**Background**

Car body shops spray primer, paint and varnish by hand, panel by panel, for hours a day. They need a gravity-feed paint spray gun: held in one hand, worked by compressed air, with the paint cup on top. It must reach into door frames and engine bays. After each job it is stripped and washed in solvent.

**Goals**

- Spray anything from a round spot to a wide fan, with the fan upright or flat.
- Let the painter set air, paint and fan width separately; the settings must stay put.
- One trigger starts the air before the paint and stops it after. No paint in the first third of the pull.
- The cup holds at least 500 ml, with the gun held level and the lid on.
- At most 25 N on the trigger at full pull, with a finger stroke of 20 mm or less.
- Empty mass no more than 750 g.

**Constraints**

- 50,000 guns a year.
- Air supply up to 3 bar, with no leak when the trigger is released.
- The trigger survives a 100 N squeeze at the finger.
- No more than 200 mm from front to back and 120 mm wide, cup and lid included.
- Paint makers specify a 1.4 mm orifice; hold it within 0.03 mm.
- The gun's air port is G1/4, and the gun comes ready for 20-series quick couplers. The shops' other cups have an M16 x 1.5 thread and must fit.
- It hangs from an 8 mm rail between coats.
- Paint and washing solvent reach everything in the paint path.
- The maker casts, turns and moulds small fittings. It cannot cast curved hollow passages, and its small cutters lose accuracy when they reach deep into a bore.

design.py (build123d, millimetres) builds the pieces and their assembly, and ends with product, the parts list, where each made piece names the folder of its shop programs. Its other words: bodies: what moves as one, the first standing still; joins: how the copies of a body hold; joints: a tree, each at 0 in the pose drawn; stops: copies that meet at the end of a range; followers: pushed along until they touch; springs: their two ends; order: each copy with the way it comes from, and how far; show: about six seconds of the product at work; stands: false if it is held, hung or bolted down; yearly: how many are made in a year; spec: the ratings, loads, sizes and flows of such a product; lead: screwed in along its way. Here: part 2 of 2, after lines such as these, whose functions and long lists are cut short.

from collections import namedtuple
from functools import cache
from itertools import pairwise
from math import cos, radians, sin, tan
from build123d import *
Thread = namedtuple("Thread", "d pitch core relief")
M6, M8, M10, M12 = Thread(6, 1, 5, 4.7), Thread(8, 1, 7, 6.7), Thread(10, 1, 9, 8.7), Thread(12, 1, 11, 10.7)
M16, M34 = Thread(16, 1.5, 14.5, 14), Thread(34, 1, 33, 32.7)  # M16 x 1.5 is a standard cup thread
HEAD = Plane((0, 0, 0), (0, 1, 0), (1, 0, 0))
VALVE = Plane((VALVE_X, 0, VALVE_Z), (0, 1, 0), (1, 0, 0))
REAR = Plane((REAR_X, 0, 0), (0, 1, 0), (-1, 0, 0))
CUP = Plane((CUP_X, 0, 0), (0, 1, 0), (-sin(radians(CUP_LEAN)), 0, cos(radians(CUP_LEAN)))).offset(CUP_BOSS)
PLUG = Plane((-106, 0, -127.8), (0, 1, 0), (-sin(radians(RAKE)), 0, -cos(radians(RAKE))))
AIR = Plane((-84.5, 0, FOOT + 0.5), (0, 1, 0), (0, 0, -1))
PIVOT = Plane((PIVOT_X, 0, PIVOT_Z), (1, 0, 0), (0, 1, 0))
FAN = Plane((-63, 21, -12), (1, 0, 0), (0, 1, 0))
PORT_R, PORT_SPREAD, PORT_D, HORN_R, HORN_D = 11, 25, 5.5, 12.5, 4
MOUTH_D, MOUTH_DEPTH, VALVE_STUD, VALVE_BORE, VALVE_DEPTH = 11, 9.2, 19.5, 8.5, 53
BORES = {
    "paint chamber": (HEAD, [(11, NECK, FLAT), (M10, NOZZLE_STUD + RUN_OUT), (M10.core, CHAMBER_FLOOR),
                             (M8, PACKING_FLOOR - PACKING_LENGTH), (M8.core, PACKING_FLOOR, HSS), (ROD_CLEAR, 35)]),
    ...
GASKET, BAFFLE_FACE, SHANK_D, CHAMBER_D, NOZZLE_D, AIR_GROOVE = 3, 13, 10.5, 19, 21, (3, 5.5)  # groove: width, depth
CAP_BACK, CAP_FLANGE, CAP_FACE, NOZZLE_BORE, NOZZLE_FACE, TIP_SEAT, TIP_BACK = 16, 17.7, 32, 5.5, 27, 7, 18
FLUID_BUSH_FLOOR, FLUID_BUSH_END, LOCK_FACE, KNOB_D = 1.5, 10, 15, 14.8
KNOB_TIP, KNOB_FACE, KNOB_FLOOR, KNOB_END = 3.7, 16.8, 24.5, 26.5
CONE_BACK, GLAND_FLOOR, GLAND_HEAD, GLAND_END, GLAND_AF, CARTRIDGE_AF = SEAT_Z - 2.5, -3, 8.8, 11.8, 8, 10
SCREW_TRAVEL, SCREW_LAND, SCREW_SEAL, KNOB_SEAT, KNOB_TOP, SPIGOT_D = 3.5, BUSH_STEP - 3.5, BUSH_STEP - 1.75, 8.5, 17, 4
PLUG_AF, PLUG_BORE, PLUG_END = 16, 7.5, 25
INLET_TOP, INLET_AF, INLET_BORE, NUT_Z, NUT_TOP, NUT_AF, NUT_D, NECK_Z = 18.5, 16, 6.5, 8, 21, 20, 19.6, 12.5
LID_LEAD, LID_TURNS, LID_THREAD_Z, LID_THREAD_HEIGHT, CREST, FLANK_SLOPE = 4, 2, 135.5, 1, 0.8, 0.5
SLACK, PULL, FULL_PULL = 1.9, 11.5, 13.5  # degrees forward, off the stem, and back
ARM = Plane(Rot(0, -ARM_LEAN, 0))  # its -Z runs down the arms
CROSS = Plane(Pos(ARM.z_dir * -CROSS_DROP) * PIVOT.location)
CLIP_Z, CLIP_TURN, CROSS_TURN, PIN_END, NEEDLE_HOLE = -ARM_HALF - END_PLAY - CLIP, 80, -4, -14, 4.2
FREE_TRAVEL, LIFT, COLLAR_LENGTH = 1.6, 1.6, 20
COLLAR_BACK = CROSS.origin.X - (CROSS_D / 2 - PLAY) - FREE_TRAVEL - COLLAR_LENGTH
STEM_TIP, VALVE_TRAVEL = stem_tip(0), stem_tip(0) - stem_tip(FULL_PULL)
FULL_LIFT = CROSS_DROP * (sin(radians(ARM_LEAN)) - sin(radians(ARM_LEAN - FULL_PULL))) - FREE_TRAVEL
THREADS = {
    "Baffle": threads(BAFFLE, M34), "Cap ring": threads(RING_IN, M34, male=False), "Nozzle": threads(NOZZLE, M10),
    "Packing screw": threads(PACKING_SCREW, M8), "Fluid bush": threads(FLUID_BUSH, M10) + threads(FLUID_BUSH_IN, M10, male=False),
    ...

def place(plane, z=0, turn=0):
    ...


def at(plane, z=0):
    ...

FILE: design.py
def listed(size, male, start, end, plane=Plane.XY):
    return {"male": male, "d": size.d, "pitch": size.pitch,
            "from": list(plane.offset(start).origin), "to": list(plane.offset(end).origin)}


def made(name, material, finish, **more):
    return {"folder": name.lower().replace(" ", "_"), "material": material, "finish": finish,
            "threads": [listed(*thread) for thread in THREADS.get(name, [])], **more}

def joint(name, kind, plane, way, **more):
    return {"name": name, "type": kind, "on": "gun", "moves": name, "at": at(plane), "axis": list(plane.z_dir * way), **more}


def put(copy, plane, travel):
    return {"put": [copy], "from": list(plane.z_dir * travel / abs(travel)), "travel": abs(travel)}


def throttle(name, number, plane):
    steps = [{"put": [f"{name} screw-1"]}, put(f"Screw O-ring-{number}", plane, 25),
             put(f"Screw bush-{number}", plane, 32), put(f"{name} knob-1", plane, 10)]
    return [{"group": f"{name} valve", "steps": steps}, put(f"@{name} valve", plane, 32)]


def flow(medium, bar, start, end, shut):
    return {"of": medium, "bar": bar, "in": start, "out": end, "open": {"trigger": PULL}, "shut": shut}


PLUG_MOUTH = at(PLUG, PLUG_END - 2)
CENTRE_AIR, HORN_AIR = (list((place(HEAD) * Pos(0, r, z)).position) for r, z in ((8, CAP_FLANGE + 2), (HORN_R, CAP_BACK - 1.5)))
SCREW_SHUT = 360 * SCREW_TRAVEL / M6.pitch
KNOB_SHUT, KNOB_OPEN, KNOB_OFF, LOCK_FREE = (
    360 * travel / M10.pitch for travel in (-LIFT, FULL_LIFT - LIFT, LOCK_FACE - KNOB_TIP, KNOB_FACE - LOCK_FACE))
product = {
    "name": "Gravity-feed paint spray gun",
    "yearly": 50000,
    "pieces": {
        "Body": made("Body", "aluminium A356", "#17127d paint", threads=[
            listed(size, False, -before[1], -depth, plane) for plane, steps in BORES.values()
            for before, (size, depth, *_) in pairwise([(0, 0), *steps]) if isinstance(size, Thread)]),
        "Air cap": made("Air cap", "brass C360", "chrome", inside="brass"),
        **{name: made(name, "brass C360", "chrome") for name in (
            "Cap ring", "Fluid bush", "Lock ring", "Fluid knob", "Valve cartridge", "Gland nut", "Screw bush",
            "Air screw", "Air knob", "Fan screw", "Fan knob", "Paint inlet", "Cup nut")},
        "Baffle": made("Baffle", "aluminium 6061", "aluminium"),
        **{name: made(name, "brass C360", "brass") for name in ("Needle collar", "Packing screw")},
        **{name: made(name, "stainless steel 303", "stainless steel") for name in ("Nozzle", "Nozzle tip", "Valve stem")},
        "Needle": made("Needle", "stainless steel 420", "stainless steel"),
        **{name: made(name, "stainless steel 304", "stainless steel") for name in ("Needle spring", "Valve spring")},
        **{name: made(name, "PP", "#eeefe8 plastic") for name in ("Cup", "Lid", "Strainer")},
        "Vent plug": made("Vent plug", "LDPE", "#eeefe8 plastic"),
        "Head gasket": made("Head gasket", "HDPE", "black plastic"),
        **{name: made(name, "PTFE", "white plastic") for name in ("Packing", "Stem packing")},
        "Valve cone": made("Valve cone", "acetal (POM)", "white plastic"),
        "Trigger": made("Trigger", "steel DC01", "chrome"),
        "Pivot pin": made("Pivot pin", "cold-heading steel C10C", "nickel"),
        "Cross pin": made("Cross pin", "bolt steel 23MnB4", "nickel"),
        "Air plug": made("Air plug", "free-cutting steel 11SMnPb30", "chrome"),
        "Strainer mesh": {"bought": "woven nylon filter mesh, 150 micron", "material": "PA6", "finish": "white plastic"},
        "Cartridge O-ring": {"bought": "ORING 6.5x1", "material": "rubber NBR"},
        "Mouth O-ring": {"bought": "ORING 8.5x1.5", "material": "rubber NBR"},
        "Screw O-ring": {"bought": "ORING 5x1", "material": "rubber NBR"},
        "E-clip": {"bought": "DIN6799 4", "finish": "nickel"},
        "Dowel": {"bought": "ISO2338 3x10", "material": "stainless steel 303"},
    },
    # Both pins and their clips are free to turn in the trigger, the cross pin as far as the needle lets it
    "bodies": {
        "gun": ["Body-1"], "trigger": ["Trigger-1", "Cross pin-1", "E-clip-2"], "air valve": ["Valve stem-1", "Valve cone-1"],
        "needle": ["Needle-1", "Needle collar-1"], "lock ring": ["Lock ring-1"], "fluid knob": ["Fluid knob-1"],
        "air screw": ["Air screw-1", "Air knob-1", "Screw O-ring-1"],
        "fan screw": ["Fan screw-1", "Fan knob-1", "Screw O-ring-2"],
        "cap ring": ["Cap ring-1"], "air cap": ["Air cap-1"],
        "cup": ["Cup-1", "Cup nut-1"], "lid": ["Lid-1", "Vent plug-1"],
    },
    # Air plug, paint inlet and bushes are also sealed and locked by a thread sealant
    "joins": [["Needle collar-1", "Needle-1", "press"], ["Nozzle tip-1", "Nozzle-1", "press"],
              # The knurls under the two knobs and in the cup's neck are drawn plain
              ["Air knob-1", "Air screw-1", "press"], ["Fan knob-1", "Fan screw-1", "press"],
              ["Valve cone-1", "Valve stem-1", "overmould"], ["Cup-1", "Cup nut-1", "overmould"],
              ["Strainer-1", "Strainer mesh-1", "overmould"], ["Strainer-1", "Paint inlet-1", "press"],
              ["Vent plug-1", "Lid-1", "press"]],
    "joints": [
        joint("trigger", "hinge", PIVOT, 1, range=[-SLACK, FULL_PULL], after={"fluid knob": KNOB_OPEN}),
        # Stem and needle can also turn, and the needle pulls right out once the knob is away
        joint("air valve", "slide", VALVE, -1, range=[0, VALVE_TRAVEL]),
        joint("needle", "slide", HEAD, -1, range=[0, FULL_LIFT], after={"fluid knob": KNOB_OPEN}),
        joint("fluid knob", "screw", REAR, 1, range=[KNOB_SHUT, KNOB_OFF], pitch=M10.pitch, after={"lock ring": LOCK_FREE},
              comes_out=True, holds_by=["Lock ring-1", "Fluid bush-1"]),
        joint("lock ring", "screw", REAR, 1, on="fluid knob", range=[0, LOCK_FREE], pitch=M10.pitch),
        joint("air screw", "screw", AIR, -1, range=[0, SCREW_SHUT], pitch=M6.pitch, holds_by=["Screw O-ring-1", "Screw bush-1"]),
        joint("fan screw", "screw", FAN, -1, range=[0, SCREW_SHUT], pitch=M6.pitch, holds_by=["Screw O-ring-2", "Screw bush-2"]),
        joint("cap ring", "screw", HEAD, 1, range=[0, 360 * (BAFFLE_FACE - GASKET) / M34.pitch], pitch=M34.pitch, comes_out=True),
        # The cap also lifts off once its ring is away
        joint("air cap", "hinge", HEAD, 1, after={"cap ring": 90}, holds_by=["Cap ring-1", "Air cap-1"]),
        joint("cup", "screw", CUP, 1, range=[0, 360 * (INLET_TOP - NUT_Z) / M16.pitch], pitch=M16.pitch, comes_out=True),
        joint("lid", "screw", CUP, 1, on="cup", range=[0, 360 * LID_TURNS + 40], pitch=LID_LEAD, comes_out=True),
    ],
    "stops": [{"joint": "trigger", "at": -SLACK, "between": ["Cross pin-1", "Body-1"]},
              {"joint": "needle", "at": 0, "between": ["Needle-1", "Nozzle tip-1"]},
              {"joint": "needle", "at": FULL_LIFT, "between": ["Needle-1", "Fluid knob-1"]},  # with the knob at KNOB_OPEN
              {"joint": "air valve", "at": 0, "between": ["Valve cone-1", "Valve cartridge-1"]},
              {"joint": "air valve", "at": VALVE_TRAVEL, "between": ["Valve cone-1", "Body-1"]},
              {"joint": "fluid knob", "at": KNOB_SHUT, "between": ["Fluid knob-1", "Needle-1"]},
              {"joint": "lock ring", "at": 0, "between": ["Lock ring-1", "Fluid bush-1"]},
              {"joint": "lock ring", "at": LOCK_FREE, "between": ["Lock ring-1", "Fluid knob-1"]},
              {"joint": "air screw", "at": SCREW_SHUT, "between": ["Air screw-1", "Body-1"]},
              {"joint": "fan screw", "at": SCREW_SHUT, "between": ["Fan screw-1", "Body-1"]}],
    "followers": [{"joint": "air valve", "between": ["Valve stem-1", "Trigger-1"], "toward": -1},
                  {"joint": "needle", "between": ["Needle collar-1", "Cross pin-1"], "toward": -1}],
    "springs": [
        {"copy": "Valve spring-1", "from": ["gun", at(VALVE, -VALVE_DEPTH)], "to": ["air valve", at(VALVE, CONE_BACK)]},
        {"copy": "Needle spring-1", "from": ["fluid knob", at(REAR, KNOB_FLOOR)], "to": ["needle", at(HEAD, COLLAR_BACK)]},
    ],
    # Cone, cup and strainer are not pushed on but moulded over their inserts, and threaded pieces are screwed in
    "order": [
        {"put": ["Body-1"]}, put("Air plug-1", PLUG, 20), put("Paint inlet-1", CUP, 20),
        *throttle("Air", 1, AIR), *throttle("Fan", 2, FAN),
        {"group": "poppet", "steps": [{"put": ["Valve stem-1"]}, put("Valve cone-1", VALVE, -20)]},
        {"group": "cartridge", "steps": [
            {"put": ["Valve cartridge-1"]}, put("Cartridge O-ring-1", VALVE, -6), put("Mouth O-ring-1", VALVE, -28),
            put("@poppet", VALVE, -55), put("Stem packing-1", VALVE, 35), put("Gland nut-1", VALVE, 35)]},
        put("Valve spring-1", VALVE, 110), put("@cartridge", VALVE, 100),
        put("Packing-1", HEAD, 35), put("Packing screw-1", HEAD, 30),
        put("Dowel-1", HEAD, 10), put("Head gasket-1", HEAD, 10), put("Baffle-1", HEAD, 10),
        {"group": "nozzle", "steps": [{"put": ["Nozzle-1"]}, put("Nozzle tip-1", HEAD, 11)]}, put("@nozzle", HEAD, 30),
        {"put": ["Trigger-1"], "path": [list(ARM.z_dir * -11), [0, 0, -45]]},
        put("Pivot pin-1", PIVOT, 30), put("Cross pin-1", CROSS, 30),
        {"put": ["E-clip-1"], "from": [-1, 0, 0], "travel": 10},
        {"put": ["E-clip-2"], "from": list(-CROSS.x_dir.rotate(Axis.Y, CLIP_TURN)), "travel": 7},
        put("Fluid bush-1", REAR, 15),
        {"group": "needle", "steps": [{"put": ["Needle-1"]}, put("Needle collar-1", HEAD, 100)]}, put("@needle", REAR, 135),
        {"group": "knob", "steps": [{"put": ["Fluid knob-1"]}, put("Lock ring-1", REAR, -15)]},
        put("Needle spring-1", REAR, 45), put("@knob", REAR, 25), put("Air cap-1", HEAD, 20), put("Cap ring-1", HEAD, 40),
        {"group": "strainer", "steps": [{"put": ["Strainer mesh-1"]}, put("Strainer-1", CUP, 37)]}, put("@strainer", CUP, 11),
        {"group": "cup", "steps": [{"put": ["Cup nut-1"]}, put("Cup-1", CUP, 12)]},
        put("@cup", CUP, 42), {**put("Lid-1", CUP, 72), "lead": LID_LEAD, "at": at(CUP)}, put("Vent plug-1", CUP, 85),
    ],
    "show": [{"move": {"trigger": 5}, "seconds": 0.7}, {"move": {"trigger": PULL}, "seconds": 0.7},
             {"move": {"air screw": 360, "fan screw": 360}, "seconds": 1}, {"move": {"trigger": 0}, "seconds": 0.6},
             {"move": {"cap ring": 90}, "seconds": 0.4}, {"move": {"air cap": 90}, "seconds": 0.8},
             {"move": {"cap ring": 0}, "seconds": 0.4}, {"move": {"trigger": PULL}, "seconds": 0.8},
             {"move": {"trigger": 0}, "seconds": 0.6}],
    "stands": False,
    "spec": {
        "grams": 750,
        "mates": [["Body-1", "G1/4"], ["Paint inlet-1", "M16x1.5"]],
        "work": [{"drive": "trigger", "by": "hand", "out": "needle", "travel": FULL_LIFT}],
        "loads": [{"in": "Body-1", "bar": 3}, {"joint": "trigger", "newtons": 100}],
        "flows": [
            flow("air", 3, PLUG_MOUTH, CENTRE_AIR, {"trigger": 0}),
            flow("air", 3, PLUG_MOUTH, CENTRE_AIR, {"trigger": PULL, "air screw": SCREW_SHUT}),
            flow("air", 3, PLUG_MOUTH, HORN_AIR, {"trigger": PULL, "fan screw": SCREW_SHUT}),
            flow("paint", 0.02, at(CUP, 100), at(HEAD, CAP_FACE - 0.2), {"trigger": 0}),
        ],
    },
}
